**Kick-off: camera quadcopter for a rental firm**

A firm that rents film gear wants a radio-controlled quadcopter that carries an SLR camera. Its customers are camera crews, not pilots, so units get landed hard and plugged in in a hurry. We expect to build 200 a year.

**Payload.** The camera with its 18-55 mm zoom weighs 750 g and is about 130 mm wide, 100 mm high and 150 mm deep, with a 1/4-20 UNC tripod socket. The operator must tilt it in flight, at least 10° up and 40° down. Propellers should stay out of the picture.

**Flight.** Take-off mass is 2,850 g with camera and battery. Each rotor must lift 17 N at full throttle. We want at least 8 minutes of hover, in dry weather only.

**Battery.** The firm already owns 14.8 V, 5,000 mAh packs, 170 x 47 x 28 mm and 550 g. Peak draw is to be about 1,270 W. Connecting a pack backwards must be impossible.

**Handling.** With the propellers off and the camera on, the craft must fit a case 650 mm square and 220 mm deep inside. It must take a flat drop of 80 mm onto hard ground without damage, and the lens must not touch. A crew should be able to change a damaged arm in 15 minutes with hand tools.

**Cost.** Parts and labour should stay under $900, without camera and battery.

**Our side.** We are a small model-aircraft workshop. Two people do all the assembly, and the budget covers one injection mould and no more.

The designer's answer:

**Where a tall camera fits in a shallow case**

The case settles the layout. A camera slung under the hub is the obvious choice. From the hub's underside to the tip of the aerials is about 100 mm, and camera, cradle and the tripod screw's head add about 113 mm. That leaves 7 mm of the 220 mm for landing travel and for the swing of the lens, which is too little. So I put the camera level with the frame, in a fork between the front arms, and hang the battery under a narrow tail to balance it.

The motors stand on a 495 mm square, 700 mm across the diagonal. With 330 mm propellers this leaves 165 mm between neighbouring discs, and the lens looks out through that gap. The feet reach furthest, and the footprint is 563 x 566 mm. Fixed arms therefore fit the case, and I need no folding joints for crews to wear out.

Arms that cross at the centre would fill the space I want for the power board. I bolt four separate arms between two wide hub plates instead, and one arm comes out after two screws.

**What a hard landing does**

My weight tally comes to 3.1 kg, so each rotor hovers at 7.6 N. I estimate 3.3 N/mm for each leg and about 10 N/mm for the whole craft once arms and hub flex. An 80 mm drop then takes 25 mm of travel: ½ x 10 x 25² matches 30.4 N x 105 mm. The peak is about 250 N, or 63 N a leg and some 8 g.

That load sizes the arm, not flight. The foot stands 307 mm outboard of the outer hub screw, so the moment there is 63 x 0.307 = 19 N m. A 12.7 mm square tube with a 1.2 mm wall has a section modulus of 154 mm³ at the screw hole. The stress is 126 MPa, against at least 170 MPa yield for 6063-T6. Full thrust gives only 30 MPa. Carbon tube of the same section would save about 85 g over the four arms, but it costs several times as much, and the cost aim decides for aluminium. Beech inserts inside the tube keep the screws from crushing it.

The one mould goes to the legs, which must be curved, springy and cheap to replace. Glass-filled nylon, 12.7 x 5.5 mm, sees about 90 MPa at the knee (63 N x 89 mm over 62 mm³). Moist material holds about 110 MPa, so the margin is thin. The leg is moulded on its side with 1° of draft, and its screw holes are drilled afterwards, which keeps the mould simple.

Nearly all the flat pieces are routed from G10 glass-epoxy sheet: 3 mm for the hub, the cradle's floor and the pivot's web, 2 mm elsewhere. At 200 a year this needs no tooling. The same hub, tail and fork plates serve top and bottom, and the fork's turn over for the other side. The cradle's floor works hardest, beside its 10 mm holes, where 11 mm of width is left. Half the camera's landing load is 30 N, and 30 x 38.5 / 16.5 = 70 MPa. A bounce could double that, against about 340 MPa for G10.

**Turning the camera**

The cradle hangs between the fork's two sides. A pushrod would add play and two joints, so a standard servo drives the cradle's left cheek directly. The right cheek turns on a steel pin in a flanged 4 x 9 x 4 mm ball bearing. The servo's web is aluminium, because the rails beside its window are too slim for laminate.

I estimate that the camera's weight turns the cradle with at most 0.08 N m. Full thrust gives 68 / 30.4 = 2.2 g, hence 0.18 N m. A felt washer on the pivot adds about 0.13 N m of drag, so the servo needs 0.31 N m. It is rated at 0.4 and stalls at 1. The felt is there because a servo without a signal may go limp: it holds the camera in level flight, though not in a full-throttle climb. To hold it there too, the felt must be squeezed harder, to 0.2 N m, and the servo would then need 0.38.

Travel is 15° up and 45° down. At 45° the lens cap is only about 15 mm off the floor with the legs unloaded, so the controller allows 25° on the ground and below 2 m, where the gap is 38 mm.

**Rotors, current and plugs**

The motors are bought outrunners of 620 rpm/V, each with two ball bearings and no gearing. That constant gives 0.0154 N m/A. Full throttle needs 0.32 N m at 21.5 A, and the winding bears 25 A. Two screws hold each motor through the arm, on 6 mm spacers that make room for the shaft's collar.

Four motors draw 86 A, which at 14.8 V is 1,270 W. The main plug is rated at 90 A, and a slow 80 A fuse carries short bursts. Alone it would let a faulty branch draw 80 A through leads that stand about 35 A, so each motor's branch has its own 30 A fuse, soldered to the power board and well above the 21.5 A of full throttle. Each 40 A speed controller sits on its arm with bullet plugs over the deck, so it changes without opening the hub, unless its failure has also blown the branch fuse inside. The main plug has one fat and one thin barrel. Turned over, the 7.6 mm nose meets a 6.4 mm bore and stops short of the pins. The flight board's feed has its own keyed plug that fits no other header.

The flight board floats on four silicone balls at about 40 Hz, well under the rotors' 79 Hz in the hover. A vacuum-formed dome covers it, on a ring raised 4 mm to pass leads and cooling air. An aluminium bridge over its front carries the radio receivers. Crews will lift the craft by it, so I make it 2.5 mm thick: 15.2 N x 65 mm over 19.8 mm³ is about 50 MPa, against at least 160 MPa yield for 5052-H32.

**Building it, and changing an arm**

Arms with motors and legs, fork sides, cradle and wiring loom are built apart on the bench. The lower hub and tail plates are joined first, with tapped spacers whose screws stand up as studs. The loom goes in, the upper plates drop over the studs, and the arms slide in and are bolted. Fork, cradle, controllers, bridge and dome follow, then camera, pack and propellers. To change an arm, the crew lifts off the dome, unplugs the leads, cuts the ties, undoes two hub screws and draws the arm out.

**Against the memo**

- Camera, 750 g on a 1/4-20 screw: met. The screw enters the socket by 4.5 mm, and the body has 3.5 mm left beside the pivot's head.
- Tilt, 10° up and 40° down: met above 2 m, with 15° and 45°. Missed below that, where only 25° down is allowed.
- Propellers out of the picture: missed at the widest zoom. The lens stands on the craft's centre line, and seen from its front both discs begin about 35.5° off the axis. With the camera 13.5 mm further left, which would centre its body, the left disc would begin at 32°, right at the edge of the view at 18 mm. But a lens sees from a point behind its front: 10 mm further back, and tilted up 15°, the discs begin at about 33°, so I still expect a blade at the edge of the frame.
- Take-off mass, 2,850 g: missed, at about 3,100 g. Carbon arms alone would not cure it.
- Lift, 17 N a rotor: expected from the motor and propeller, to be tested on a stand.
- Hover, 8 minutes: to be tested. The shafts take 4 x 0.14 N m x 497 rad/s = 278 W, so I expect to draw about 360 W, or 24 A, and 80% of 5 Ah then lasts 10 minutes.
- Dry weather: met. The motors are open for cooling and nothing is sealed.
- The firm's packs: met. They hang against foam in two straps and slide 30 mm for trim. I estimate that the craft balances near the forward end of that slide, so a lighter camera would leave it tail-heavy.
- Peak draw, 1,270 W: met by calculation at the nominal 14.8 V. A fresh pack gives up to 16.8 V and drives the motors harder, so the draw must be measured, and full throttle capped if it passes 1,270 W or the plug's 90 A.
- Reversed pack: met by the two barrels, once each of the firm's packs has been fitted with the matching socket.
- Case: met, at 563 x 566 mm and about 185 mm high to the aerial's tip.
- 80 mm drop: to be tested. The lens has 13 mm left at 25° before the cradle itself sags, perhaps by 4 to 9 mm. If the lens touches or a leg cracks, the legs must be made thicker.
- Arm change in 15 minutes: to be tested. Missed if the damage has also blown the branch fuse: the hub must then be opened and a new fuse soldered in, which is bench work. This stays open until the branch fuses move to plug-in holders over the deck.
- $900: not costed. Aluminium tube, routed sheet, shared plates and a single mould serve it. Parts must still be priced, and the hours added up to see whether two people can assemble 200 a year.

One risk stays. A quadcopter that loses one rotor comes down, and a blown branch fuse stops a rotor too.

The model that follows doesn't yet answer this risk or the misses above. To be done next, all before any release:

1. Add a parachute that opens when a rotor fails. Its size, and the height below which nobody may be under the craft, must be worked out and tested.
2. Short a motor branch on the bench, with a full pack: its fuse must break the current before the leads burn.
3. Ask the firm whether it accepts 3,100 g plus the parachute, and 25° down below 2 m.
4. Make the fork reach further forward, then take a trial shot at 18 mm, tilted up: it must show no blade.

design.py (build123d, millimetres) builds the pieces and their assembly, and ends with product, the parts list, where each made piece names the folder of its shop programs. Its other words: bodies: what moves as one, the first standing still; joins: how the copies of a body hold; joints: a tree, each at 0 in the pose drawn; holds_by: the pair that keeps a setting, or hand, or load; cables: drawn only; order: each copy with the way it comes from, and how far; show: about six seconds of the product at work; carries: the load of its use; yearly: how many are made in a year; spec: the ratings, loads, sizes and flows of such a product; drives: what moves each axis; tools: tool points with their payload; balances: it walks, flies, swims or balances. Part 1 of 3:

FILE: design.py
"""Heavy-lift camera quadcopter. The nose points to -y, the craft's left side is +x."""
import math
from bisect import bisect
from itertools import accumulate

from build123d import *


# ---- Frame ----
MOTOR_XY = 247.5                    # the motors stand on a square of 700 diagonal
FRONT_SWEEP, REAR_SWEEP = 58, 44    # angle of the arms from the x axis
TUBE, TUBE_WALL = 12.7, 1.2
ARM_Z = 88                          # underside of the arms, with the legs unloaded: the craft settles 3 under its weight
ARM_TOP = ARM_Z + TUBE
ARM_MID = ARM_Z + TUBE / 2
PLATE = 2                           # black glass-epoxy sheet
HUB_T = FLOOR_T = 3                 # thicker sheet of the same for the hub and under the camera
DECK = ARM_TOP + HUB_T              # top of the hub
BELLY = ARM_Z - HUB_T               # underside of the hub
TRAY = BELLY - PLATE                # underside of the tail
CLEAR_M2, CLEAR_M25, CLEAR_M3 = 2.2, 2.7, 3.2
ARM_TIP = 17                        # tube beyond the motor's axis
FRONT_BOLT, REAR_BOLT = 270, 233    # outer hub bolt, from the motor's axis
BOLT_PITCH, ARM_TAIL = 61, 6
MOTOR_HOLES, MOTOR_CROSS = 25, 19   # 19 x 25 mounting cross of 35 mm outrunners
SHAFT_CLEAR = 6
SPRING_WASHER_T = 0.5               # keeps the motor's screws taut on their plastic spacers
LEG_SCREWS = (-63, -85)
INSERT = 10.1                       # hardwood inserts, planed to each lot of tube, keep the screws from crushing it
TIP_PLUG_L = 110                    # reaches past the leg's screws
SPACER_D, MOTOR_SPACER_D = 6, 7
SHORT_SPACER, MOTOR_SPACER, SPACER_LEAD = 3, 6, 0.4
NUT_M3 = 4
TAIL_SPACER = TUBE - PLATE
END_SPACER = TAIL_SPACER + HUB_T
FORK_GAP = TUBE + 2 * HUB_T + 2 * SHORT_SPACER

# ---- Legs ----
LEG_T, LEG_ROOT, LEG_KNEE, LEG_RADIUS, LEG_SLOPE = 5.5, -92, -52, 75, 62
FOOT_LENGTH, FOOT_T, FOOT_W = 12, 6.4, 15
LEG_DRAFT = 1

# ---- Hub and tail ----
HUB_FRONT, HUB_REAR, HUB_SIDE, HORN_END = 7, 108, 88, -57
FORK_X, FORK_W = 90, 20
TAIL_W, TAIL_FRONT, TAIL_END = 50, 83, 215
TAIL_ROOT_BOLT, RING_BOLT, TAIL_END_BOLT = (15, 89), (20, 108), (20, 210)
TAIL_SLOT_PITCH, TAIL_SLOT, TAIL_ROWS = 10, (24, 4), (129, 160, 191)
STRAP_SLOT = (19, 2.4)              # in the hub, for the pack's front strap
HORN_BOLTS = ((94.5, -31), (104.5, -51))
FRONT_WIRE_HOLE, REAR_WIRE_HOLE = (46, 32), (44, 79)

# ---- Dome, bridge and boards ----
DOME_Y, DOME_R, DOME_WALL = 56, 49.5, 1
RING_OUTER, RING_INNER, RING_T, RING_REBATE = 52.5, 44, 3, 1.2
RING_Z = DECK + NUT_M3              # the ring rests on three nuts; the gap under it passes the leads and cooling air
DOME_BED = 0.1                      # glue under the dome's rim
RING_LUG_Y, RING_LUG_D = 11.5, 9    # a stud inside the dome locates the ring's front
BRIDGE_Y, BRIDGE_W, BRIDGE_T, BRIDGE_R = 15.5, 19, 2.5, 3
BRIDGE_H, BRIDGE_TOP, BRIDGE_LEAN, BRIDGE_END, BRIDGE_BOLT = 60, 40, 12, 71, 65
BOARD_HOLES, BOARD_T = 45, 1.6      # 45 mm flight board pattern
FLIGHT_BOARD = 54
POWER_W, POWER_FRONT, POWER_REAR, POWER_NOTCH = 52, -40, 26.5, (5, 4)     # between the hub plates
POWER_Z = ARM_Z + SHORT_SPACER
DAMPER_H, DAMPER_D, DAMPER_WALL = 9, 8, 0.6     # hollow silicone balls of 0.3 N/mm: the 20 g board floats at 40 Hz, the rotors shake at 78 and up
FLIGHT_Z = DECK + DAMPER_H
PIN_PITCH, HEADER_H, PLUG_H = 2.54, 2.5, 14
MOTOR_HEADERS = ((19, -5), (19, 5), (-19, 5), (-19, -5))    # on the flight board, in the order of the arms
SERVO_HEADER, FEED_SOCKET, SERVO_FEED_HEADER = (19, -15.5), (-20, 12), (19, -11.5)
RADIO_HEADER, SERIAL_HEADER = (0, -22), (-12.5, -16.5)
FRONT_PADS, REAR_PADS = ((20.5, -36.5), (20.5, -30.5)), ((20.5, 5), (20.5, 11))  # plus, minus, on the power board
MAIN_PAD, FEED_PAD, SERVO_FEED_PAD = (5, 19.5), (0, 5), (0, -1)
FEED_CORES = ("SENSE", "+5V", "GND")    # in this order at both ends
# The flight board's feed ends in a keyed JST PH plug: at 2 mm pitch it goes on no other header, and no other lead goes on its socket
PH_PITCH, PH_PIN, PH_SHROUD, PH_WALL, PH_FLOOR = 2, 0.5, (7.9, 4.5, 6), 0.5, 1.2
PH_MATED, PH_KEY, PH_PLAY = 8, 2.8, 0.2
PH_OFFSET = -0.55                   # the shroud's middle from the row of pins, which lies nearer the keyed side

# ---- Motor, adapter and propeller: bought ----
# Heights are from the underside of the motor's base; its bearings stay undrawn
MOTOR_Z = TUBE + MOTOR_SPACER
CAN_D, CAN_BORE, CAN_FROM, CAN_TO = 36, 33, 9, 27.5
LEAD_IN = 0.3
BASE_T, BASE_FOOT_D, BASE_D, BASE_SPOKE = 6, 32, 35, 7
SHAFT_D, SHAFT_END, SHAFT_PLAY = 4, -20, 0.06
STEM_D, STEM_TOP, STEM_SHOULDER_D = 11, 24.5, 13
STATOR_D, STATOR_FROM, STATOR_H, TEETH, POLES = 28, 10.5, 14, 12, 14
MAGNET_T, MAGNET_GAP = 2.2, 1.3
LIP_FROM, LIP_BORE = 6.5, 30.5
CAP_RIM, CAP_TOP, CAP_TOP_D, CAP_CEILING, CAP_HUB_D = 29.5, 34.5, 25, 29.5, 9
WINDOW_FROM, WINDOW_TO, CAP_SPOKE, WINDOW_R = 10, 16.2, 6, 2.1
BALANCE_R, BALANCE_D, BALANCE_FLOOR = 14.5, 1.5, 30.5
ADAPTER_H, ADAPTER_TOP_D, ADAPTER_PCD, STUD_D, STUD_H = 6.5, 19, 12.5, 6, 27
ADAPTER_CBORE, ADAPTER_SEAT = 4.2, 4.2
SCALLOP_R, SCALLOP_AT = 7, 16.5
COLLAR_D, COLLAR_T, COLLAR_Z = 10, 4.4, -4.5
PROP_Z = CAP_TOP + ADAPTER_H
PROP_HUB_D, PROP_HUB_H, PROP_BORE = 19, 9.5, 6.1
WASHER_D, WASHER_T = 16, 3
PROP_ANGLES = (42, -40, 35, 148)
# 13 x 6.5 blade: radius, leading edge (y, z), trailing edge (y, z), thickness
BLADE = (
    (8.2, 4.3, 6.0, -4.3, 4.0, 6.4), (15, 7.2, 7.6, -6.2, 3.0, 5.4), (25, 10.0, 10.8, -7.4, 2.2, 4.5),
    (35, 11.6, 13.2, -8.9, 1.7, 4.0), (45, 12.7, 13.8, -10.8, 1.4, 3.7), (57, 13.3, 12.9, -12.7, 1.2, 3.4),
    (70, 13.6, 11.6, -13.9, 1.2, 3.1), (85, 13.1, 10.3, -14.0, 1.6, 2.8), (102, 12.0, 9.1, -13.0, 2.3, 2.4),
    (120, 10.3, 8.1, -10.5, 3.5, 2.0), (138, 8.4, 7.5, -7.8, 4.7, 1.6), (151, 7.0, 7.2, -6.0, 5.3, 1.3),
    (159, 5.6, 6.9, -5.0, 5.5, 1.2), (163, 2.8, 6.5, -4.5, 5.6, 1.1), (165, -1.0, 6.0, -4.3, 5.6, 1.0))
BLADE_EDGE, BLADE_CAMBER = 0.5, 0.04

# ---- Fork and cradle ----
TILT_Y = -97
TILT_UP, TILT_DOWN, TILT_LANDING = 15, 45, 25       # the controller's limits; the last holds on the ground and under 2 m above it
STRIP_FRONT, STRIP_REAR = -120, -25
FORK_BOLTS = ((94.5, -112.5), (111.5, -112.5), (94.5, -62))
WEB_X, WEB_T, WEB_FRONT, WEB_REAR = 98, 3, -115.5, -58
BEARING_BORE, BEARING_D, BEARING_W, INNER_RING_D = 4, 9, 4, 5.6     # F684
WEB_SEAT_D, OUTER_RING_BORE, SLEEVE_BORE = BEARING_D - 0.02, INNER_RING_D + 0.06, BEARING_BORE + 0.1
WEB_TAB, WEB_TAB_Y, TAB_PLAY, RELIEF_R = 18, -88, 0.2, 1.1
END_X, END_Y, END_W, END_TAB = 98, -117, 13, 6
SERVO_L, SERVO_W, SERVO_OFFSET = 40, 20, 10     # standard servo; the output is 10 from the case's middle
SERVO_HOLES, SERVO_LUG_T = (48, 10), 2.5
SERVO_WINDOW, RIB_NOTCH = (41, 20.4), (52, 2.4)     # takes standard servos to 40.8 x 20.2 and the ribs on their lugs
SERVO_RIB, SERVO_CASE_SCREWS = (5, 1.4, 2), (35, 15)
SERVO_BACK, SERVO_FRONT, SERVO_BOSS, SPLINE_H = 25, 9, 11, 4    # from the lugs' seat
CHEEK_X, CHEEK_W, CHEEK_ABOVE, CHEEK_BELOW = 85.5, 30, 29, 39
HORN_R, HORN_T, HORN_HUB_D, HORN_SCREW_R = 23, 2.5, 9, 17
FLOOR_DROP = 33                     # top of the floor under the tilt axis
FLOOR_TAB, FLOOR_TAB_Y, NUT_SLOT_X = 5, 8.5, 80         # tabs and captive nuts
CAMERA_SLOT, CAMERA_SLOTS_Y = (56, 6.5), (-9.5, 6, 18)      # for a 1/4-20 UNC tripod screw
PAD_T = 4                           # rubber under the camera
PIVOT_HEAD_D, PIVOT_HEAD_H, PIVOT_THREAD, FLANGE_T = 10, 5, 9.5, 1
TOMMY_D = 2.1
SLEEVE_L = WEB_X - FLANGE_T - CHEEK_X - PLATE
PIVOT_JOURNAL = WEB_X + WEB_T - CHEEK_X
# A felt ring, squeezed by a fifth under a disc on the pivot, drags with 0.13 N m; the camera's weight turns the cradle with 0.08 at most
DRAG_D, DRAG_BORE, DRAG_FELT, DRAG_GAP, DRAG_DISC_T = 20, 10, 2, 1.6, 1.5
CAMERA_X, LENS_Z, MOUNT_Y = 0, 41, -34      # the lens, not the body, is centred between the rotors

# ---- Electrics ----
ESC_L, ESC_W, ESC_T, ESC_PAD_T = 52, 27, 11, 4
FRONT_ESC, REAR_ESC = -204, -189    # along the arm
BULLET_D, BULLET_L, FRONT_BULLETS, REAR_BULLETS = 4.5, 28, -117, -106
LEG_TIE, TIE_W, TIE_T = -74, 2.5, 1
SUPPLY_D, SUPPLY_PLUG_L, PAIR_PITCH = 3, 22, 5.2        # 16 AWG, and a mated pair of 3.5 mm bullets
PACK_L, PACK_W, PACK_H = 170, 47, 28
PACK_Y = 130                        # the pack slides up to 30 forward to trim the craft, and stays on both pads and in both straps
PACK_PAD_T, PAD_W, PAD_WAIST = 8, 46, 34                # squeezed to half, the pads still keep the pack off the screws' heads
PACK_PAD, HUB_PAD = (113, 205), (40, 73)                # from y to y, clear of those heads
PACK_TOP = TRAY - PACK_PAD_T
HUB_STRAP_Y, STRAP_W, STRAP_T = 63, 16, 1.2             # one strap through the hub's slots, one through the tail's middle row
# Main connector: 4 mm bullets in a fat (plus) and a thin (minus) barrel. The craft has the pins, deep in their shrouds; the pack has the sockets.
MAIN_PLUG_Y, MAIN_PLUG_L, MAIN_SOCKET_L = 214, 37, 18   # the pack is plugged in, and its socket pulls straight off the tail
MAIN_PITCH, MAIN_PLUG_D, MAIN_THIN_D, MAIN_PIN_D = 10, 9.6, 8.2, 4
SHROUD_WALL, SHROUD_DEPTH, PIN_RECESS, NOSE_PLAY = 0.9, 11, 2, 0.2
MAIN_LEAD_D, PLUG_WAIST = 5.5, 1    # 10 AWG
PLUG_TIES = [TAIL_ROWS[2] + way * (TAIL_SLOT[0] / 2 - 0.6 - TIE_W / 2) for way in (-1, 1)]      # at both ends of the slots, which take the push and the pull
FUSE, FUSE_AT = (12, 41, 8.3), (-5, 139)                # between the tail plates
BRANCH_FUSE, BRANCH_FUSE_X = (10.1, 3.1, 3.1), 13.5     # on the power board, inboard of each plus pad
TAPE_T, RADIO, SATELLITE = 1.5, (46, 25, 15.5), (22, 20, 7)

LAMINATE, ALLOY, ACETAL = "G10 laminate", "aluminium 6061-T6", "acetal (POM)"
BASE = (Align.CENTER, Align.CENTER, Align.MIN)
HANG = (Align.CENTER, Align.CENTER, Align.MAX)


def polar(radius, angle):
    return radius * math.cos(math.radians(angle)), radius * math.sin(math.radians(angle))


def both(*points):
    """Each point, then its mirror image across the craft's centre line."""
    return [(side * x, y) for x, y in points for side in (1, -1)]


def outline(corners):
    """A face through corners (x, y) or (x, y, radius)."""
    with BuildSketch(mode=Mode.PRIVATE) as sketch:
        with BuildLine():
            Polyline([corner[:2] for corner in corners], close=True)
        make_face()
        for x, y, *radius in corners:
            if radius:
                fillet(sketch.vertices().sort_by_distance((x, y, 0))[0], radius[0])
    face = sketch.face()
    return face if face.normal_at().Z > 0 else -face


def symmetric(half):
    return outline([*half, *[(-x, *rest) for x, *rest in reversed(half)]])


def turned(corners):
    """A solid of revolution about z through corners (radius, z)."""
    with BuildPart(mode=Mode.PRIVATE) as solid:
        with BuildSketch(Plane.XZ):
            add(outline(corners))
        revolve(axis=Axis.Z)
    return solid.part


# The four arms: front left, rear left, rear right, front right. x runs outward, from under the motor's axis.
ARMS = [Pos(sx * MOTOR_XY, sy * MOTOR_XY, ARM_Z) * Rot(0, 0, heading) for sx, sy, heading in (
    (1, -1, -FRONT_SWEEP), (1, 1, REAR_SWEEP), (-1, 1, 180 - REAR_SWEEP), (-1, -1, 180 + FRONT_SWEEP))]
IS_FRONT = (True, False, False, True)
WIRE_SIDE = (1, 1, -1, -1)
OUTER_BOLTS = [FRONT_BOLT if front else REAR_BOLT for front in IS_FRONT]
ARM_BOLTS = [tuple((arm * Pos(-bolt - step, 0)).position)[:2] for arm, bolt in zip(ARMS, OUTER_BOLTS) for step in (0, BOLT_PITCH)]
BOARD_CORNERS = both((BOARD_HOLES / 2, -BOARD_HOLES / 2), (BOARD_HOLES / 2, BOARD_HOLES / 2))
BOARD_BOLTS = [(x, DOME_Y + y) for x, y in BOARD_CORNERS]
MOTOR_SCREWS = (-MOTOR_HOLES / 2, MOTOR_HOLES / 2)


# ======== Arms and legs ========

def arm_holes(bolt):
    """Place along the arm and diameter of each hole."""
    return [(0, SHAFT_CLEAR), *[(x, CLEAR_M3) for x in (*MOTOR_SCREWS, -bolt, -bolt - BOLT_PITCH)], *[(x, CLEAR_M25) for x in LEG_SCREWS]]


def arm_length(bolt):
    return ARM_TIP + bolt + BOLT_PITCH + ARM_TAIL


def arm_tube(bolt):
    with BuildPart() as arm:
        with BuildSketch(Plane.YZ.offset(ARM_TIP)):
            with Locations((0, TUBE / 2)):
                Rectangle(TUBE, TUBE)
                Rectangle(TUBE - 2 * TUBE_WALL, TUBE - 2 * TUBE_WALL, mode=Mode.SUBTRACT)
        extrude(amount=-arm_length(bolt))
        for x, d in arm_holes(bolt):
            with Locations((x, 0, TUBE)):
                Hole(d / 2)
    return arm.part


def make_front_arm():
    return arm_tube(FRONT_BOLT)


def make_rear_arm():
    return arm_tube(REAR_BOLT)


TIP_PLUG_X = ARM_TIP - TIP_PLUG_L / 2
TIP_PLUG = (TIP_PLUG_L, [(x - TIP_PLUG_X, d) for x, d in arm_holes(FRONT_BOLT) if x > ARM_TIP - TIP_PLUG_L])
ROOT_INSERT = (BOLT_PITCH + 2 * ARM_TAIL, [(side * BOLT_PITCH / 2, CLEAR_M3) for side in (-1, 1)])


def wooden_insert(length, holes):
    with BuildPart() as insert:
        Box(length, INSERT, INSERT)
        for x, d in holes:
            with Locations((x, 0, INSERT / 2)):
                Hole(d / 2)
    return insert.part


def make_tip_plug():
    return wooden_insert(*TIP_PLUG)


def make_root_insert():
    return wooden_insert(*ROOT_INSERT)


def leg_blank():
    """The leg as moulded, parted in the plane y = 0, with z = 0 against the arm."""
    down = Vector(*polar(1, -LEG_SLOPE))
    start = Vector(LEG_ROOT, -LEG_T / 2)
    knee = Vector(LEG_KNEE, -LEG_T / 2)
    shin = knee + (0, -LEG_RADIUS) + polar(LEG_RADIUS, 90 - LEG_SLOPE)
    toe = shin + down * ((shin.Y + ARM_Z - FOOT_T / 2) / -down.Y)
    ankle = toe - down * (FOOT_LENGTH - FOOT_T)
    with BuildLine() as spine:
        Line(start, knee)
        TangentArc(knee, shin, tangent=(1, 0))
        Line(shin, ankle)
    with BuildPart() as leg:
        taper = TUBE / 2 * math.tan(math.radians(LEG_DRAFT))
        with BuildSketch(Plane.YZ.offset(LEG_ROOT)):
            with Locations((0, -LEG_T / 2)):
                add(outline([(0, LEG_T / 2), (TUBE / 2, LEG_T / 2 - taper), (TUBE / 2, taper - LEG_T / 2), (0, -LEG_T / 2), (-TUBE / 2, taper - LEG_T / 2), (-TUBE / 2, LEG_T / 2 - taper)]))
        sweep(path=Plane.XZ * spine.wire())
        with BuildSketch(Plane.XZ):
            SlotCenterPoint((ankle + toe) / 2, toe, FOOT_T)
        extrude(amount=FOOT_W / 2, both=True, taper=LEG_DRAFT)
    return leg.part


def make_leg():
    with BuildPart() as leg:
        add(leg_blank())
        with Locations(*[(x, 0, 0) for x in LEG_SCREWS]):
            Hole(CLEAR_M25 / 2, 2 * LEG_T)
    return leg.part


def spacer(length, diameter=SPACER_D, bore=CLEAR_M3):
    with BuildPart() as sleeve:
        Cylinder(diameter / 2, length, align=BASE)
        chamfer(sleeve.edges().filter_by(GeomType.CIRCLE), SPACER_LEAD)
        Hole(bore / 2)
    return sleeve.part


def make_short_spacer():
    return spacer(SHORT_SPACER)


def make_motor_spacer():
    return spacer(MOTOR_SPACER, MOTOR_SPACER_D)


def make_tail_spacer():
    """Tapped M3: it holds its screw in the lower plates, as a stud that locates the upper ones."""
    return spacer(TAIL_SPACER, bore=3)


def make_end_spacer():
    """Tapped M3 for a short screw from each side, so that no screw's end points at the pack."""
    return spacer(END_SPACER, bore=3)


def make_hub_spacer():
    return spacer(TUBE)


def make_fork_spacer():
    return spacer(FORK_GAP)


# ======== Hub, tail, dome and bridge ========

def make_hub_plate():
    outer = FORK_X + FORK_W
    with BuildPart() as plate:
        with BuildSketch():
            add(symmetric([(FORK_X, HUB_FRONT, 28), (FORK_X, HORN_END, 3), (outer, HORN_END, 3), (outer, -34, 6), (outer + 6, -25, 8), (outer + 4, -17, 2),
                           (HUB_SIDE, 20, 80), (HUB_SIDE, 94, 18), (70, 103, 1.5), (70, HUB_REAR, 1.5), (TAIL_W / 2, HUB_REAR, 1.5), (TAIL_W / 2, HUB_REAR + 5, 3)]))
            with BuildSketch(mode=Mode.PRIVATE) as windows:
                for centre, d in ((FRONT_WIRE_HOLE, 12), (REAR_WIRE_HOLE, 14), ((80, 22), 11), ((76, 51), 12), ((59, 43), 9), ((61, 85), 9), ((33, 97.5), 8)):
                    with Locations(centre):
                        Circle(d / 2)
                SlotCenterPoint((63, 65), (69, 71), 4)
                SlotCenterPoint((28, 15), (37, 15), 6)
                with Locations(((PACK_W + STRAP_SLOT[1]) / 2, HUB_STRAP_Y)):
                    SlotOverall(*STRAP_SLOT, rotation=90)
                SlotArc(Edge.make_three_point_arc((96.5, -11), (92.5, -1), (86.5, 6)), 5)
                SlotArc(Edge.make_three_point_arc((47, 98), (61, 97), (74, 90)), 3)
            add(windows.sketch, mode=Mode.SUBTRACT)
            add(windows.sketch.mirror(Plane.YZ), mode=Mode.SUBTRACT)
            with Locations((0, DOME_Y)):
                Circle(10, mode=Mode.SUBTRACT)
        extrude(amount=HUB_T)
        with Locations(*ARM_BOLTS, *BOARD_BOLTS, (0, RING_LUG_Y), *both(*HORN_BOLTS, TAIL_ROOT_BOLT, RING_BOLT, (BRIDGE_BOLT, BRIDGE_Y), (48, 13))):
            Hole(CLEAR_M3 / 2)
    return plate.part


def make_tail_plate():
    with BuildPart() as plate:
        with BuildSketch():
            add(symmetric([(TAIL_W / 2, TAIL_FRONT, 5), (TAIL_W / 2, TAIL_END, 5)]))
            with Locations(*[(0, y) for y in TAIL_ROWS]), GridLocations(TAIL_SLOT_PITCH, 0, 5, 1):
                SlotOverall(*TAIL_SLOT, rotation=90, mode=Mode.SUBTRACT)
            with Locations((0, TAIL_END_BOLT[1])):
                SlotOverall(TAIL_SLOT[0], 3, mode=Mode.SUBTRACT)
        extrude(amount=PLATE)
        with Locations(*both(TAIL_ROOT_BOLT, RING_BOLT, TAIL_END_BOLT)):
            Hole(CLEAR_M3 / 2)
    return plate.part


RING_GROOVE = (DOME_R - 2, DOME_R + 0.2)
RING_LUG = (0, RING_LUG_Y - DOME_Y)


def ring_sketch():
    tab = RING_BOLT[1] - DOME_Y + 8
    with BuildSketch(mode=Mode.PRIVATE) as ring:
        Circle(RING_OUTER)
        add(symmetric([polar(RING_OUTER, 30), (TAIL_W / 2 - 0.5, tab, 4)]))
        Circle(RING_INNER, mode=Mode.SUBTRACT)
        with Locations(RING_LUG):
            Circle(RING_LUG_D / 2)
        fillet([corner for corner in ring.vertices() if abs(math.hypot(corner.X, corner.Y) - RING_INNER) < 0.01 and corner.Y < -1], 2)
    return ring.sketch


def make_dome_ring():
    with BuildPart() as ring:
        extrude(ring_sketch(), amount=RING_T)
        with BuildSketch(Plane.XY.offset(RING_T)):
            Circle(RING_GROOVE[1])
            Circle(RING_GROOVE[0], mode=Mode.SUBTRACT)
        extrude(amount=-RING_REBATE, mode=Mode.SUBTRACT)
        with Locations(RING_LUG, *[(x, y - DOME_Y) for x, y in both(RING_BOLT)]):
            Hole(CLEAR_M3 / 2)
    return ring.part


def make_dome():
    with BuildPart() as dome:
        Sphere(DOME_R, arc_size1=0, align=BASE)
        Sphere(DOME_R - DOME_WALL, arc_size1=0, align=BASE, mode=Mode.SUBTRACT)
    return dome.part


BRIDGE_FOOT = BRIDGE_TOP + BRIDGE_H * math.tan(math.radians(BRIDGE_LEAN))


def make_bridge():
    """A hat section; the sizes are those of the middle of the strip."""
    half = [(BRIDGE_END, BRIDGE_T / 2), (BRIDGE_FOOT, BRIDGE_T / 2), (BRIDGE_TOP, BRIDGE_T / 2 + BRIDGE_H)]
    with BuildPart() as bridge:
        with BuildLine(Plane.XZ):
            FilletPolyline(*half, *[(-x, z) for x, z in reversed(half)], radius=BRIDGE_R + BRIDGE_T / 2)
        with BuildSketch(Plane.YZ.offset(BRIDGE_END)):
            Rectangle(BRIDGE_W, BRIDGE_T, align=(Align.CENTER, Align.MIN))
        sweep()
        with Locations(*both((BRIDGE_BOLT, 0))):
            Hole(CLEAR_M3 / 2, 2 * BRIDGE_T)
    return bridge.part


def circuit_board(half):
    with BuildPart() as board:
        with BuildSketch():
            add(symmetric(half))
        extrude(amount=BOARD_T)
        with Locations(*BOARD_CORNERS):
            Hole(CLEAR_M3 / 2)
    return board.part


def make_flight_board():
    return circuit_board([(FLIGHT_BOARD / 2, side * FLIGHT_BOARD / 2, 3) for side in (-1, 1)])


def make_power_board():
    x, depth = POWER_NOTCH
    return circuit_board([(x, POWER_FRONT + depth, 2), (x, POWER_FRONT, 1), (POWER_W / 2, POWER_FRONT, 2), (POWER_W / 2, POWER_REAR, 3)])


# ======== Bought: motor, adapter and propeller ========

def base_gap():
    """One of the four gaps between the base's spokes."""
    near, far = BASE_SPOKE / 2, BASE_D / 2 + 4
    return outline([(near, near, 5.1), (far, near), (far, far), (near, far)])


BASE_HOLES = [*[(x, 0) for x in MOTOR_SCREWS], (0, MOTOR_CROSS / 2), (0, -MOTOR_CROSS / 2)]


def make_motor_base():
    with BuildPart() as base:
        add(turned([(0, STEM_TOP), (STEM_D / 2, STEM_TOP), (STEM_D / 2, STATOR_FROM), (STEM_SHOULDER_D / 2, STATOR_FROM), (STEM_SHOULDER_D / 2, BASE_T),
                    (BASE_D / 2, BASE_T), (BASE_FOOT_D / 2, 0), (0, 0)]))
        Hole((SHAFT_D + SHAFT_PLAY) / 2)
        with BuildSketch():
            with PolarLocations(0, 4):
                add(base_gap())
        extrude(amount=BASE_T, mode=Mode.SUBTRACT)
        with Locations(*BASE_HOLES):
            Hole(3 / 2)
    return base.part


def stator_sketch():
    with BuildSketch(mode=Mode.PRIVATE) as lamination:
        Circle(STATOR_D / 2)
        Circle(STATOR_D / 2 - 1.1, mode=Mode.SUBTRACT)
        with PolarLocations(STATOR_D / 2, TEETH, start_angle=180 / TEETH):
            Rectangle(4, 1.6, mode=Mode.SUBTRACT)
        with PolarLocations(STATOR_D / 2 - 0.8, TEETH):
            Rectangle(7, 2.4, align=(Align.MAX, Align.CENTER))
        Circle(STEM_D / 2 + 2)
        Circle(STEM_D / 2, mode=Mode.SUBTRACT)
    return lamination.sketch


def make_stator():
    with BuildPart() as core:
        extrude(stator_sketch(), amount=STATOR_H)
    return core.part


def make_winding():
    """Twelve coils and the ring of wire that links them."""
    with BuildPart() as coil:
        for radius, width in ((8, 4), (12.3, 6)):
            with BuildSketch(Plane.YZ.offset(radius)):
                with Locations((0, STATOR_H / 2)):
                    RectangleRounded(width, STATOR_H + 4.5, 1.8)
        loft()
        Box(STATOR_D, 2.4, STATOR_H, align=BASE, mode=Mode.SUBTRACT)
    with BuildPart() as winding:
        with PolarLocations(0, TEETH):
            add(coil.part)
        add(turned([(8.5, -3), (11.8, -3), (11.8, -1.8), (8.5, -1.8)]))
    return winding.part


def make_motor_can():
    """The flux ring with its magnets."""
    with BuildPart() as can:
        with BuildSketch(Plane.XY.offset(STATOR_FROM)):
            Circle(CAN_BORE / 2)
            Circle(CAN_BORE / 2 - MAGNET_T, mode=Mode.SUBTRACT)
            with PolarLocations(CAN_BORE / 2, POLES):
                Rectangle(3 * MAGNET_T, MAGNET_GAP, mode=Mode.SUBTRACT)
        extrude(amount=STATOR_H)
        add(turned([(CAN_BORE / 2, CAN_FROM), (CAN_D / 2, CAN_FROM), (CAN_D / 2, CAN_TO), (CAN_BORE / 2, CAN_TO)]))
    return can.part


SPIGOT_R = CAN_BORE / 2
LIP_PROFILE = [(SPIGOT_R - LEAD_IN, STATOR_FROM), (SPIGOT_R, STATOR_FROM - LEAD_IN), (SPIGOT_R, CAN_FROM), (CAN_D / 2, CAN_FROM), (CAN_D / 2, LIP_FROM)]


def make_magnet_retainer():
    with BuildPart() as lip:
        add(turned([*LIP_PROFILE, (LIP_BORE / 2, LIP_FROM), (LIP_BORE / 2, STATOR_FROM)]))
    return lip.part


CAP_FROM = STATOR_FROM + STATOR_H
PILOT_D, PILOT_H = 7, 1             # the cap's boss centres the adapter
PILOT_R = PILOT_D / 2 - 0.03
CAP_CONE = [(PILOT_R - LEAD_IN, CAP_TOP + PILOT_H), (PILOT_R, CAP_TOP + PILOT_H - LEAD_IN), (PILOT_R, CAP_TOP), (CAP_TOP_D / 2, CAP_TOP), (CAN_D / 2, CAP_RIM)]
CAP_SPIGOT = [(SPIGOT_R - LEAD_IN, CAP_FROM), (SPIGOT_R, CAP_FROM + LEAD_IN), (SPIGOT_R, CAN_TO), (CAN_D / 2, CAN_TO)]
CAP_RECESS = [(LIP_BORE / 2, CAP_FROM), (LIP_BORE / 2, CAP_CEILING), (CAP_HUB_D / 2, CAP_CEILING), (CAP_HUB_D / 2, STEM_TOP + 0.1)]
ADAPTER_HOLES = [polar(ADAPTER_PCD / 2, 90 * k) for k in range(4)]
BALANCE_HOLES = [polar(BALANCE_R, 45 + 90 * k) for k in range(4)]


def cap_window():
    with BuildSketch(mode=Mode.PRIVATE) as window:
        Circle(WINDOW_TO)
        Circle(WINDOW_FROM, mode=Mode.SUBTRACT)
        with Locations((CAP_SPOKE / math.sqrt(2), 0)):
            Rectangle(CAN_D, CAN_D, rotation=-45, align=(Align.MIN, Align.MIN), mode=Mode.INTERSECT)
        fillet(window.vertices(), WINDOW_R)
    return window.face()


def make_motor_cap():
    with BuildPart() as cap:
        add(turned([(0, CAP_TOP + PILOT_H), *CAP_CONE, *reversed(CAP_SPIGOT), *CAP_RECESS, (0, STEM_TOP + 0.1)]))
        with BuildSketch(Plane.XY.offset(CAP_RIM - 1)):
            with PolarLocations(0, 4):
                add(cap_window())
        extrude(amount=CAP_TOP, mode=Mode.SUBTRACT)
        Hole(SHAFT_D / 2, 2 * CAP_TOP)
        with Locations(*[(x, y, CAP_TOP) for x, y in ADAPTER_HOLES]):
            Hole(2 / 2, CAP_TOP - STEM_TOP)
        with Locations(*[(x, y, BALANCE_FLOOR) for x, y in BALANCE_HOLES]):
            Cylinder(BALANCE_D / 2, CAP_TOP, align=BASE, mode=Mode.SUBTRACT)
    return cap.part


def make_motor_shaft():
    with BuildPart() as shaft:
        with Locations((0, 0, SHAFT_END)):
            Cylinder(SHAFT_D / 2, CAP_TOP + PILOT_H - SHAFT_END, align=BASE)
        chamfer(shaft.edges().filter_by(GeomType.CIRCLE), LEAD_IN)
    return shaft.part


def make_shaft_collar():
    with BuildPart() as collar:
        Cylinder(COLLAR_D / 2, COLLAR_T, align=BASE)
        Hole(SHAFT_D / 2)
        with BuildSketch(Plane.YZ):
            with Locations((0, COLLAR_T / 2)):
                Circle(2.5 / 2)
        extrude(amount=COLLAR_D, mode=Mode.SUBTRACT)
    return collar.part


ADAPTER_OUTSIDE = [(CAP_TOP_D / 2, 0), (CAP_TOP_D / 2, 1), (ADAPTER_TOP_D / 2, ADAPTER_H), (STUD_D / 2, ADAPTER_H),
                   (STUD_D / 2, ADAPTER_H + STUD_H - 0.7), (STUD_D / 2 - 0.7, ADAPTER_H + STUD_H)]
STUD_THREAD, RECESS_H = 16, PILOT_H + 0.5


def make_prop_adapter():
    with BuildPart() as adapter:
        add(turned([(0, RECESS_H), (PILOT_D / 2, RECESS_H), (PILOT_D / 2, 0), *ADAPTER_OUTSIDE, (0, ADAPTER_H + STUD_H)]))
        with PolarLocations(SCALLOP_AT, 4):
            Hole(SCALLOP_R, 2 * ADAPTER_H)
        with Locations(*[(x, y, ADAPTER_H) for x, y in ADAPTER_HOLES]):
            CounterBoreHole(CLEAR_M2 / 2, ADAPTER_CBORE / 2, ADAPTER_H - ADAPTER_SEAT, ADAPTER_H)
    return adapter.part


WASHER_PROFILE = [(PROP_BORE / 2, 0), (WASHER_D / 2, 0), (WASHER_D / 2, 1.2), (WASHER_D / 2 - 2.5, WASHER_T), (PROP_BORE / 2, WASHER_T)]


def make_prop_washer():
    with BuildPart() as washer:
        add(turned(WASHER_PROFILE))
    return washer.part


def blade_line(row, side):
    """Points from the leading to the trailing edge on the back (side 1), the face (-1) or the camber line (0)."""
    x, y0, z0, y1, z1, thickness = row
    points = []
    for t in (0, 0.05, 0.15, 0.3, 0.5, 0.75, 1):
        full = math.sin(math.pi * t ** 0.6)
        camber = BLADE_CAMBER * (y0 - y1) * 4 * t * (1 - t)
        points.append((y0 + (y1 - y0) * t, z0 + (z1 - z0) * t + camber + side * (BLADE_EDGE + (thickness - BLADE_EDGE) * full) / 2))
    return points


BLADE_STEPS = [0, 0.08, 0.18, 0.32, 0.5, 0.75, 1]
HUB_DRAFT = 0.15


def blade_solid():
    with BuildPart() as blade:
        for row in BLADE:
            back, face = blade_line(row, 1), blade_line(row, -1)
            with BuildSketch(Plane.YZ.offset(row[0])):
                with BuildLine():
                    add([Edge.make_spline([Vector(p) for p in side], parameters=BLADE_STEPS) for side in (back, face)])
                    Line(back[0], face[0])
                    Line(back[-1], face[-1])
                make_face()
        loft()
    return blade.part


def make_propeller():
    """Turns anticlockwise, seen from above."""
    r, blade = PROP_HUB_D / 2, blade_solid()
    with BuildPart() as propeller:
        add(turned([(0, 0), (r - HUB_DRAFT, 0), (r, PROP_HUB_H / 2), (r - HUB_DRAFT, PROP_HUB_H), (0, PROP_HUB_H)]))
        with PolarLocations(0, 2):
            add(blade)
        Hole(PROP_BORE / 2)
    return propeller.part


def make_pusher_propeller():
    with BuildPart() as propeller:
        add(make_propeller())
        mirror(about=Plane.XZ, mode=Mode.REPLACE)
    return propeller.part


# ======== Fork and cradle ========

def make_fork_strip():
    outer, ear_y = FORK_X + FORK_W, FORK_BOLTS[1][1]
    with BuildPart() as strip:
        with BuildSketch():
            add(outline([(FORK_X, STRIP_REAR, 4), (FORK_X, STRIP_FRONT, 3), (outer + 5.5, STRIP_FRONT, 6), (outer + 5.5, ear_y + 4, 4), (outer, ear_y + 8, 3), (outer, STRIP_REAR, 15)]))
            with Locations((WEB_X + WEB_T / 2, WEB_TAB_Y)):
                SlotOverall(WEB_TAB + WEB_T + TAB_PLAY, WEB_T + TAB_PLAY, rotation=90, mode=Mode.SUBTRACT)
            with Locations((END_X, END_Y)):
                SlotOverall(END_TAB + PLATE + TAB_PLAY, PLATE + TAB_PLAY, mode=Mode.SUBTRACT)
            with Locations((HORN_BOLTS[1][0], FORK_BOLTS[2][1])):
                Circle(2.75, mode=Mode.SUBTRACT)
        extrude(amount=PLATE)
        with Locations(*FORK_BOLTS, *HORN_BOLTS):
            Hole(CLEAR_M3 / 2)
        with Locations((FORK_X + FORK_W / 2, WEB_TAB_Y)), GridLocations(11, 10.5, 2, 4):
            Hole(0.8)
        with Locations((FORK_X + FORK_W / 2, -41)), GridLocations(11, 0, 2, 1):
            Hole(0.8)
    return strip.part


def upright(front, rear, tab_at, tab, routed=True):
    """A plate that stands between the strips, with a tab into each; a routed one has cutter reliefs beside the tabs."""
    with BuildSketch(mode=Mode.PRIVATE) as plate:
        with Locations(((front + rear) / 2, 0)):
            Rectangle(rear - front, FORK_GAP)
        with Locations((tab_at, 0)):
            Rectangle(tab, FORK_GAP + 2 * PLATE - 0.4)
            if routed:
                with GridLocations(tab + 2 * RELIEF_R, FORK_GAP, 2, 2):
                    Circle(RELIEF_R, mode=Mode.SUBTRACT)
    return plate.sketch


# The webs are drawn with their origin on the tilt axis and x toward the tail.
SERVO_SCREWS = [(SERVO_OFFSET + sx * SERVO_HOLES[0] / 2, sy * SERVO_HOLES[1] / 2) for sx in (-1, 1) for sy in (-1, 1)]


def web_sketch(routed=True):
    return upright(WEB_FRONT - TILT_Y, WEB_REAR - TILT_Y, WEB_TAB_Y - TILT_Y, WEB_TAB, routed)


def make_servo_web():
    # Aluminium, tapped M3: the rails beside the servo are too slim for laminate
    with BuildPart() as web:
        with BuildSketch():
            add(web_sketch(routed=False))
            with Locations((SERVO_OFFSET, 0)):
                RectangleRounded(*SERVO_WINDOW, 1, mode=Mode.SUBTRACT)
                SlotOverall(*RIB_NOTCH, mode=Mode.SUBTRACT)
        extrude(amount=WEB_T)
        with Locations(*SERVO_SCREWS):
            Hole(3 / 2)
    return web.part


def make_pivot_web():
    with BuildPart() as web:
        with BuildSketch():
            add(web_sketch())
            with Locations((23, 0)):
                SlotOverall(22, 13, mode=Mode.SUBTRACT)
        extrude(amount=WEB_T)
        Hole(WEB_SEAT_D / 2)
    return web.part


def make_fork_end():
    with BuildPart() as plate:
        extrude(upright(-END_W / 2, END_W / 2, 0, END_TAB), amount=PLATE)
        with GridLocations(0, 7, 1, 3):
            Hole(1)
    return plate.part


FLOOR_SCREW = (0, -FLOOR_DROP - FLOOR_T / 2)
HORN_SCREWS = [(0, HORN_SCREW_R), (0, -HORN_SCREW_R)]


def cheek(bore):
    """Drawn with its origin on the tilt axis and y up."""
    with BuildPart() as plate:
        with BuildSketch():
            add(symmetric([(CHEEK_W / 2, -CHEEK_BELOW, 2), (CHEEK_W / 2, CHEEK_ABOVE, CHEEK_W / 2 - 0.5)]))
            with Locations(*both((FLOOR_TAB_Y, FLOOR_SCREW[1]))):
                SlotOverall(FLOOR_TAB + FLOOR_T + TAB_PLAY, FLOOR_T + TAB_PLAY, mode=Mode.SUBTRACT)
        extrude(amount=PLATE)
        Hole(bore / 2)
        with Locations(FLOOR_SCREW):
            Hole(CLEAR_M25 / 2)
        with Locations(*HORN_SCREWS, *both((8, HORN_SCREW_R))):
            Hole(CLEAR_M2 / 2)
    return plate.part


def make_servo_cheek():
    return cheek(HORN_HUB_D + 0.1)


def make_pivot_cheek():
    return cheek(SLEEVE_BORE)


def make_cradle_floor():
    """Drawn with its origin under the tilt axis."""
    edge = CHEEK_W / 2
    with BuildPart() as floor:
        with BuildSketch():
            add(symmetric([(35, -17, 5), (35, -2, 5), (70, -2, 5), (70, -edge, 3), (CHEEK_X, -edge), (CHEEK_X, edge + 2), (70, edge + 4, 8), (42, edge + 4, 6), (35, 30, 5)]))
            with Locations(*both((CHEEK_X, -FLOOR_TAB_Y), (CHEEK_X, FLOOR_TAB_Y))):
                Rectangle(2 * PLATE - 0.4, FLOOR_TAB)
                with GridLocations(0, FLOOR_TAB + 2 * RELIEF_R, 1, 2):
                    Circle(RELIEF_R, mode=Mode.SUBTRACT)
            with Locations(*both((NUT_SLOT_X + 2, 0))):     # T-slots for the cheeks' screws and nuts
                RectangleRounded(14, CLEAR_M25, 1.2, mode=Mode.SUBTRACT)
            with Locations(*both((NUT_SLOT_X, 0))):
                SlotCenterToCenter(5.1, 2.2, rotation=90, mode=Mode.SUBTRACT)
            for centres, d in ((both((77, -9), (77, 10)), 5.5), (both((64, 8), (47, 9)), 10)):
                with Locations(*centres):
                    Circle(d / 2, mode=Mode.SUBTRACT)
            with Locations(*[(0, y) for y in CAMERA_SLOTS_Y]):
                SlotOverall(*CAMERA_SLOT, mode=Mode.SUBTRACT)
        extrude(amount=FLOOR_T)
    return floor.part


def make_camera_pad():
    with BuildPart() as pad:
        with BuildSketch():
            add(symmetric([(34, -2, 2), (34, 29, 4)]))
            with Locations(*[(0, y) for y in CAMERA_SLOTS_Y[1:]]):
                SlotOverall(*CAMERA_SLOT, mode=Mode.SUBTRACT)
        extrude(amount=PAD_T)
    return pad.part


PIVOT_PROFILE = [(PIVOT_HEAD_D / 2 - 0.5, -PIVOT_HEAD_H), (PIVOT_HEAD_D / 2, 0.5 - PIVOT_HEAD_H), (PIVOT_HEAD_D / 2, 0), (BEARING_BORE / 2, 0),
                 (BEARING_BORE / 2, PIVOT_JOURNAL + PIVOT_THREAD - 0.5), (BEARING_BORE / 2 - 0.5, PIVOT_JOURNAL + PIVOT_THREAD)]


def make_pivot_pin():
    with BuildPart() as pin:
        add(turned([(0, -PIVOT_HEAD_H), *PIVOT_PROFILE, (0, PIVOT_JOURNAL + PIVOT_THREAD)]))
        with BuildSketch(Plane.YZ):
            with Locations((0, -PIVOT_HEAD_H / 2)):
                Circle(TOMMY_D / 2)
        extrude(amount=PIVOT_HEAD_D, both=True, mode=Mode.SUBTRACT)
    return pin.part


SLEEVE_PROFILE = [(4, 0), (4, SLEEVE_L - 2.5), (INNER_RING_D / 2, SLEEVE_L - 1), (INNER_RING_D / 2, SLEEVE_L)]


def make_pivot_sleeve():
    with BuildPart() as sleeve:
        add(turned([(SLEEVE_BORE / 2, 0), *SLEEVE_PROFILE, (SLEEVE_BORE / 2, SLEEVE_L)]))
    return sleeve.part


DRAG_PROFILE = [(INNER_RING_D / 2, 0), (INNER_RING_D / 2, DRAG_GAP), (DRAG_D / 2, DRAG_GAP), (DRAG_D / 2, DRAG_GAP + DRAG_DISC_T)]


def make_drag_disc():
    """Its nose is clamped on the bearing's inner ring, and sets the squeeze of the felt."""
    with BuildPart() as disc:
        add(turned([(SLEEVE_BORE / 2, 0), *DRAG_PROFILE, (SLEEVE_BORE / 2, DRAG_GAP + DRAG_DISC_T)]))
    return disc.part


def make_drag_washer():
    return make_ring(DRAG_BORE, DRAG_D, DRAG_FELT)


def foam_pad(length, width, thickness):
    with BuildPart() as pad:
        with BuildSketch():
            RectangleRounded(length, width, 2)
        extrude(amount=thickness)
    return pad.part


def make_controller_pad():
    return foam_pad(ESC_L, 16, ESC_PAD_T)


def make_pack_pad():
    """Under the tail, with a waist where the strap goes up through the slots."""
    (front, rear), side, waist = PACK_PAD, PAD_W / 2, PAD_WAIST / 2
    near, far = (TAIL_ROWS[1] + way * TAIL_SLOT[0] / 2 for way in (-1, 1))
    with BuildPart() as pad:
        with BuildSketch():
            add(symmetric([(side, front, 2), (side, near, 2), (waist, near, 2), (waist, far, 2), (side, far, 2), (side, rear, 2)]))
        extrude(amount=PACK_PAD_T)
    return pad.part


def make_hub_pad():
    return foam_pad(PAD_W, HUB_PAD[1] - HUB_PAD[0], BELLY - PACK_TOP)


def make_mounting_tape():
    return foam_pad(20, 16, TAPE_T)


# ======== Bought: fasteners and bearings ========

def make_pan_screw(d, length):
    head, height = {1.6: (3.2, 1.3), 2: (4, 1.6), 2.5: (5, 2.1), 3: (5.6, 2.4)}[d]
    with BuildPart() as screw:
        add(turned([(0, -length), (0.38 * d, -length), (d / 2, 0.12 * d - length), (d / 2, 0), (head / 2, 0), (head / 2, height, 0.55 * height), (0, height)]))
        with BuildSketch(Plane.XY.offset(height)):
            Rectangle(d, d / 4)
            Rectangle(d / 4, d)
        extrude(amount=-height / 2, mode=Mode.SUBTRACT)
    return screw.part


def make_cap_screw(d, length):
    with BuildPart() as screw:
        Cylinder(0.95 * d, d, align=BASE)
        Cylinder(d / 2, length, align=HANG)
        with BuildSketch(Plane.XY.offset(d)):
            RegularPolygon(0.375 * d, 6, major_radius=False)
        extrude(amount=-d / 2, mode=Mode.SUBTRACT)
    return screw.part


def make_set_screw(d, length):
    with BuildPart() as screw:
        Cylinder(d / 2, length, align=HANG)
        with BuildSketch():
            RegularPolygon(d / 4, 6, major_radius=False)
        extrude(amount=-d / 2, mode=Mode.SUBTRACT)
    return screw.part


def make_lock_nut(d):
    flats, height, overall = {2: (4, 1.6, 2.2), 2.5: (5, 2, 2.75), 3: (5.5, 2.4, NUT_M3), 4: (7, 3.2, 5), 6: (10, 5.2, 7)}[d]
    with BuildPart() as nut:
        with BuildSketch():
            RegularPolygon(flats / 2, 6, major_radius=False)
        extrude(amount=height)
        add(turned([(0, 0), (flats / 2, 0), (0.6 * flats, 0.075 * flats), (0.6 * flats, height - 0.075 * flats), (flats / 2, height), (0, height)]), mode=Mode.INTERSECT)
        with Locations((0, 0, height)):
            Cone(0.47 * flats, 0.4 * flats, overall - height, align=BASE)
        Hole(d / 2)
    return nut.part


def make_square_nut():
    with BuildPart() as nut:
        Box(5, 5, 1.6, align=BASE)
        Hole(2.5 / 2)
    return nut.part


def make_ring(bore, outside, thickness):
    with BuildPart() as ring:
        Cylinder(outside / 2, thickness, align=BASE)
        Hole(bore / 2)
    return ring.part


def make_flanged_ring():
    with BuildPart() as ring:
        Cylinder(BEARING_D / 2, BEARING_W, align=BASE)
        Cylinder(10.3 / 2, FLANGE_T, align=BASE)
        Hole(OUTER_RING_BORE / 2)
    return ring.part


def make_board_damper():
    """A hollow ball with a barbed neck at each end, for the hub's top plate (under z = 0) and the flight board."""
    neck, barb, tip, shoulder, top = CLEAR_M3 / 2, 2.3, 1.1, 2.8, DAMPER_H + BOARD_T
    with BuildPart() as damper:
        add(turned([(0, -HUB_T - 2), (tip, -HUB_T - 2), (barb, -HUB_T), (neck, -HUB_T), (neck, 0), (shoulder, 0), (shoulder, 1), (neck, 1),
                    (neck, DAMPER_H - 1), (shoulder, DAMPER_H - 1), (shoulder, DAMPER_H), (neck, DAMPER_H), (neck, top), (barb, top), (tip, top + 2), (0, top + 2)]))
        with Locations((0, 0, DAMPER_H / 2)):
            Sphere(DAMPER_D / 2)
            Sphere(DAMPER_D / 2 - DAMPER_WALL, mode=Mode.SUBTRACT)
        Hole(0.6)
    return damper.part


CAMERA_SCREW_D, CAMERA_SCREW_L = 6.35, FLOOR_T + PAD_T + 4.5      # 1/4-20 UNC


def make_camera_screw():
    with BuildPart() as screw:
        Cylinder(9, 5, align=BASE)
        with PolarLocations(9.3, 18):
            Hole(0.8)
        Cylinder(CAMERA_SCREW_D / 2, CAMERA_SCREW_L, align=HANG)
    return screw.part


def band(inside, width, thickness, head=None):
    """A tie or strap drawn tight round the sketch 'inside', which lies across x."""
    with BuildPart() as loop:
        with BuildSketch(Plane.YZ):
            add(inside)
            offset(amount=thickness)
            if head:
                with Locations(head):
                    RectangleRounded(4.5, 4, 0.8)
            add(inside, mode=Mode.SUBTRACT)
        extrude(amount=width / 2, both=True)
    return loop.part


LEAD_D = 2
BULLET_Y = (TUBE + BULLET_D) / 2
BULLET_Z = [TUBE / 2 + k * (BULLET_D + 0.1) for k in (1, 0, -1)]


def make_leg_tie():
    h, out = TUBE / 2, TUBE / 2 + LEAD_D + 0.6
    return band(outline([(-h, -LEG_T), (h, -LEG_T), (out, 2), (out, TUBE - 2), (h, TUBE), (-h, TUBE)]), TIE_W, TIE_T, (out + 2, 1))


def make_plug_tie():
    h, r = TUBE / 2, BULLET_D / 2
    low, high = BULLET_Z[2] - r, BULLET_Z[0] + r
    return band(outline([(-h, 0), (h, low), (BULLET_Y + r, low, r), (BULLET_Y + r, high, r), (h, high), (-h, TUBE)]), TIE_W, TIE_T, (BULLET_Y + r + 2, 1))


def make_controller_tie():
    """Round the controller, whose underside is z = 0, its pad and the arm."""
    h, w = TUBE / 2, ESC_W / 2
    low = -ESC_PAD_T - TUBE
    return band(outline([(-h, low), (h, low), (w, 0, 3), (w, ESC_T, 3), (-w, ESC_T, 3), (-w, 0, 3)]), TIE_W + 0.5, TIE_T, (0, low - 2))


def plug_waist():
    return symmetric([(MAIN_PITCH / 2 + MAIN_PLUG_D / 2 - PLUG_WAIST, -PLATE), (MAIN_PITCH / 2 + MAIN_PLUG_D / 2 - PLUG_WAIST, MAIN_PLUG_D - PLUG_WAIST, 3)])


def make_socket_tie():
    """Through two of the tail's slots and round one of the main plug's two waists."""
    return band(plug_waist(), TIE_W, TIE_T, (11.5, 3.5))


def make_lead_tie():
    with BuildSketch() as bundle:
        Circle(4.5)
    return band(bundle.sketch, TIE_W, TIE_T, (0, 6.5))


def make_pack_strap():
    """Up through the outer slots of the tail's lower plate."""
    inside = 2 * TAIL_SLOT_PITCH - TAIL_SLOT[1] / 2
    return band(symmetric([(PACK_W / 2, PACK_TOP - PACK_H, 3), (PACK_W / 2, PACK_TOP - 1), (inside, BELLY)]), STRAP_W, STRAP_T)


def make_hub_strap():
    """Up through the slots of the hub's lower plate."""
    return band(symmetric([(PACK_W / 2, PACK_TOP - PACK_H, 3), (PACK_W / 2, ARM_Z)]), STRAP_W, STRAP_T)


# ======== Bought: electrics ========

ESC_BOARD = (-10, 22)

def make_controller_sleeve():
    rows = ((-ESC_L / 2, 24, 6.5), (4 - ESC_L / 2, ESC_W, ESC_T), (ESC_L / 2 - 5, ESC_W, ESC_T), (ESC_L / 2, 24, 6.5))
    with BuildPart() as sleeve:
        for wall, mode in ((0, Mode.ADD), (0.5, Mode.SUBTRACT)):
            for x, width, height in rows:
                with BuildSketch(Plane.YZ.offset(x)):
                    with Locations((0, ESC_T / 2)):
                        RectangleRounded(width - 2 * wall, height - 2 * wall, 3 - wall)
            loft(ruled=True, mode=mode)
    return sleeve.part


def make_controller_board():
    """Board, six pairs of transistors under their heat spreader, logic below, and two capacitors."""
    start, end = ESC_BOARD
    with BuildPart() as board:
        with Locations(((start + end) / 2, 0, ESC_T / 2)):
            Box(end - start, 24, BOARD_T)
            with GridLocations(7, 7, 4, 3):
                Box(5, 6, 3, align=BASE)
            Box(9, 9, ESC_T / 2 - 0.5, align=HANG)
        with Locations(((start + end) / 2 - 1, 0, ESC_T - 0.5)):
            Box(28, 20, 2, align=HANG)
        with BuildSketch(Plane.YZ.offset(start + 0.5)):
            with Locations(*both((4.5, ESC_T / 2))):
                Circle(4)
        extrude(amount=-13)
    return board.part


def bullet_pair(length):
    """A mated pair of 3.5 mm bullets in their sleeves."""
    r, end = BULLET_D / 2, length / 2
    with BuildPart() as plug:
        add(turned([(0, -end), (1.5, -end), (r, 3 - end), (r, 3), (r - 0.3, 3.4), (r, 3.8), (r, end - 3), (1.5, end), (0, end)]))
    return plug.part


def make_phase_plug():
    return bullet_pair(BULLET_L)


def make_supply_plug():
    return bullet_pair(SUPPLY_PLUG_L)


def make_pack():
    with BuildPart() as pack:
        Box(PACK_W, PACK_L, PACK_H, align=HANG)
        fillet(pack.edges(), 3)
        for way in (-1, 1):     # the sleeve's open ends
            with BuildSketch(Plane.XZ.offset(way * PACK_L / 2)):
                with Locations((0, -PACK_H / 2)):
                    SlotOverall(PACK_W - 8, PACK_H - 12)
            extrude(amount=0.4, both=True, mode=Mode.SUBTRACT)
    return pack.part


BARRELS = ((-MAIN_PITCH / 2, MAIN_PLUG_D), (MAIN_PITCH / 2, MAIN_THIN_D))


def main_shell():
    """Two barrels side by side on a flat foot."""
    with BuildSketch(Plane.XZ, mode=Mode.PRIVATE) as shell:
        for x, d in BARRELS:
            with Locations((x, MAIN_PLUG_D / 2)):
                Circle(d / 2)
        Rectangle(MAIN_PITCH + 2, MAIN_PLUG_D * 0.7, align=(Align.CENTER, Align.MIN))
    return shell.sketch


def barrel(x):
    """On the mating face, with z into the plug."""
    return Pos(x, 0, MAIN_PLUG_D / 2) * Rot(90, 0, 0)


def make_main_plug():
    """The craft's half. Turned over, the socket's fat nose stops on the thin shroud's mouth, short of the pins."""
    pin = MAIN_PIN_D / 2
    with BuildPart() as plug:
        extrude(main_shell(), amount=MAIN_PLUG_L, dir=(0, -1, 0))
        for x, d in BARRELS:
            bore = d / 2 - SHROUD_WALL
            with Locations(barrel(x)):
                add(turned([(0, 0), (bore + LEAD_IN, 0), (bore, LEAD_IN), (bore, SHROUD_DEPTH), (pin, SHROUD_DEPTH), (pin, PIN_RECESS + 0.8), (pin - 0.8, PIN_RECESS), (0, PIN_RECESS)]), mode=Mode.SUBTRACT)
        for y in PLUG_TIES:
            with Locations(Pos(0, y - MAIN_PLUG_Y, 0) * Rot(0, 0, 90)):
                add(band(plug_waist(), TIE_W + 0.1, 4), mode=Mode.SUBTRACT)
    return plug.part


def make_main_socket():
    """The pack's half: its live contacts lie deep in two plastic noses."""
    pin, tip = MAIN_PIN_D / 2, SHROUD_DEPTH - 0.5
    with BuildPart() as socket:
        extrude(main_shell(), amount=MAIN_SOCKET_L, dir=(0, 1, 0))
        for x, d in BARRELS:
            nose = (d - NOSE_PLAY) / 2 - SHROUD_WALL
            with Locations(barrel(x)):
                add(turned([(pin, 0), (nose, 0), (nose, tip - LEAD_IN), (nose - LEAD_IN, tip), (pin + LEAD_IN, tip), (pin, tip - LEAD_IN)]))
    return socket.part


def make_main_fuse():
    with BuildPart() as fuse:
        Box(*FUSE, align=BASE)
        fillet(fuse.edges(), 1.5)
    return fuse.part


def make_branch_fuse():
    """Soldered flat on the power board by its two end caps."""
    length, width, height = BRANCH_FUSE
    with BuildPart() as fuse:
        with GridLocations(length - 2.5, 0, 2, 1):
            Box(2.5, width, height, align=BASE)
        with Locations((0, 0, 0.1)):
            Box(length - 2, width - 0.2, height - 0.2, align=BASE)
    return fuse.part


def make_cell_alarm():
    """Stands on its back: a board with a three-digit display and two buzzers."""
    with BuildPart() as alarm:
        Box(25, 26, 4, align=BASE)
        with Locations((0, -7, 4)):
            Box(22, 10, 6, align=BASE)
            with Locations((0, 0, 6)), GridLocations(7, 0, 3, 1):
                Box(5, 7.5, 0.6, mode=Mode.SUBTRACT)
        with Locations((0, 6, 4)), GridLocations(12, 0, 2, 1):
            Cylinder(5.5, 7, align=BASE)
        with Locations((12.5, -5, 2.5)), GridLocations(0, 2.5, 1, 5):
            Box(12, 0.64, 0.64)
    return alarm.part


def make_balance_plug():
    """JST XH, five poles; it goes onto the alarm's pins along -x."""
    with BuildPart() as plug:
        Box(7.5, 13.2, 4, align=(Align.MIN, Align.CENTER, Align.MIN))
        with Locations((7.5, 0, 0)):
            Box(1, 14.8, 4.8, align=(Align.MAX, Align.CENTER, Align.MIN))
        with Locations((3.5, 0, 4)), GridLocations(0, 10, 1, 2):
            Box(6, 0.8, 0.8, align=BASE)
        with Locations((0, 0, 2)), GridLocations(0, 2.5, 1, 5):
            Box(13, 0.61, 0.61, mode=Mode.SUBTRACT)     # the sockets spring onto the pins
    return plug.part


def make_header(pins):
    with BuildPart() as header:
        Box(pins * PIN_PITCH, PIN_PITCH, HEADER_H, align=BASE)
        with GridLocations(PIN_PITCH, 0, pins, 1):
            Box(0.64, 0.64, HEADER_H + 6, align=BASE)
    return header.part


def make_lead_plug(pins):
    with BuildPart() as plug:
        Box(pins * PIN_PITCH, PIN_PITCH, PLUG_H, align=BASE)
        chamfer(plug.edges().filter_by(Axis.Z).group_by(Axis.Y)[0], 0.6)    # the key
        with GridLocations(PIN_PITCH, 0, pins, 1):
            Box(0.61, 0.61, 6.5, align=BASE, mode=Mode.SUBTRACT)    # the sockets spring onto the pins
    return plug.part


def make_feed_socket():
    """JST B3B-PH-K: three pins in a shroud, whose window takes the plug's key one way round only."""
    length, depth, height = PH_SHROUD
    with BuildPart() as socket:
        with Locations((0, PH_OFFSET)):
            Box(length, depth, height, align=BASE)
        with Locations((0, PH_OFFSET, PH_FLOOR)):
            Box(length - 2 * PH_WALL, depth - 2 * PH_WALL, height, align=BASE, mode=Mode.SUBTRACT)
        chamfer(socket.faces().sort_by(Axis.Z)[-1].inner_wires()[0].edges(), LEAD_IN)
        with Locations((0, PH_OFFSET + depth / 2, PH_FLOOR)):
            Box(PH_KEY + PH_PLAY, depth, height, align=BASE, mode=Mode.SUBTRACT)
        with GridLocations(PH_PITCH, 0, len(FEED_CORES), 1):
            Box(PH_PIN, PH_PIN, height - 0.5, align=BASE)
    return socket.part


def make_feed_plug():
    """JST PHR-3; it stands on the socket's floor."""
    length, depth, _ = PH_SHROUD
    height, inset = PH_MATED - PH_FLOOR, 2 * PH_WALL + PH_PLAY
    with BuildPart() as plug:
        with Locations((0, PH_OFFSET)):
            Box(length - inset, depth - inset, height, align=BASE)
        chamfer(plug.edges().group_by(Axis.Z)[0], LEAD_IN)
        with Locations((0, PH_OFFSET, height)):
            Box(length, depth, 1, align=HANG)       # the flange that it is pulled by
            Box(PH_KEY, depth / 2, height - 1, align=(Align.CENTER, Align.MIN, Align.MAX))
        with GridLocations(PH_PITCH, 0, len(FEED_CORES), 1):
            Box(PH_PIN - 0.03, PH_PIN - 0.03, 5, align=BASE, mode=Mode.SUBTRACT)    # the sockets spring onto the pins
    return plug.part
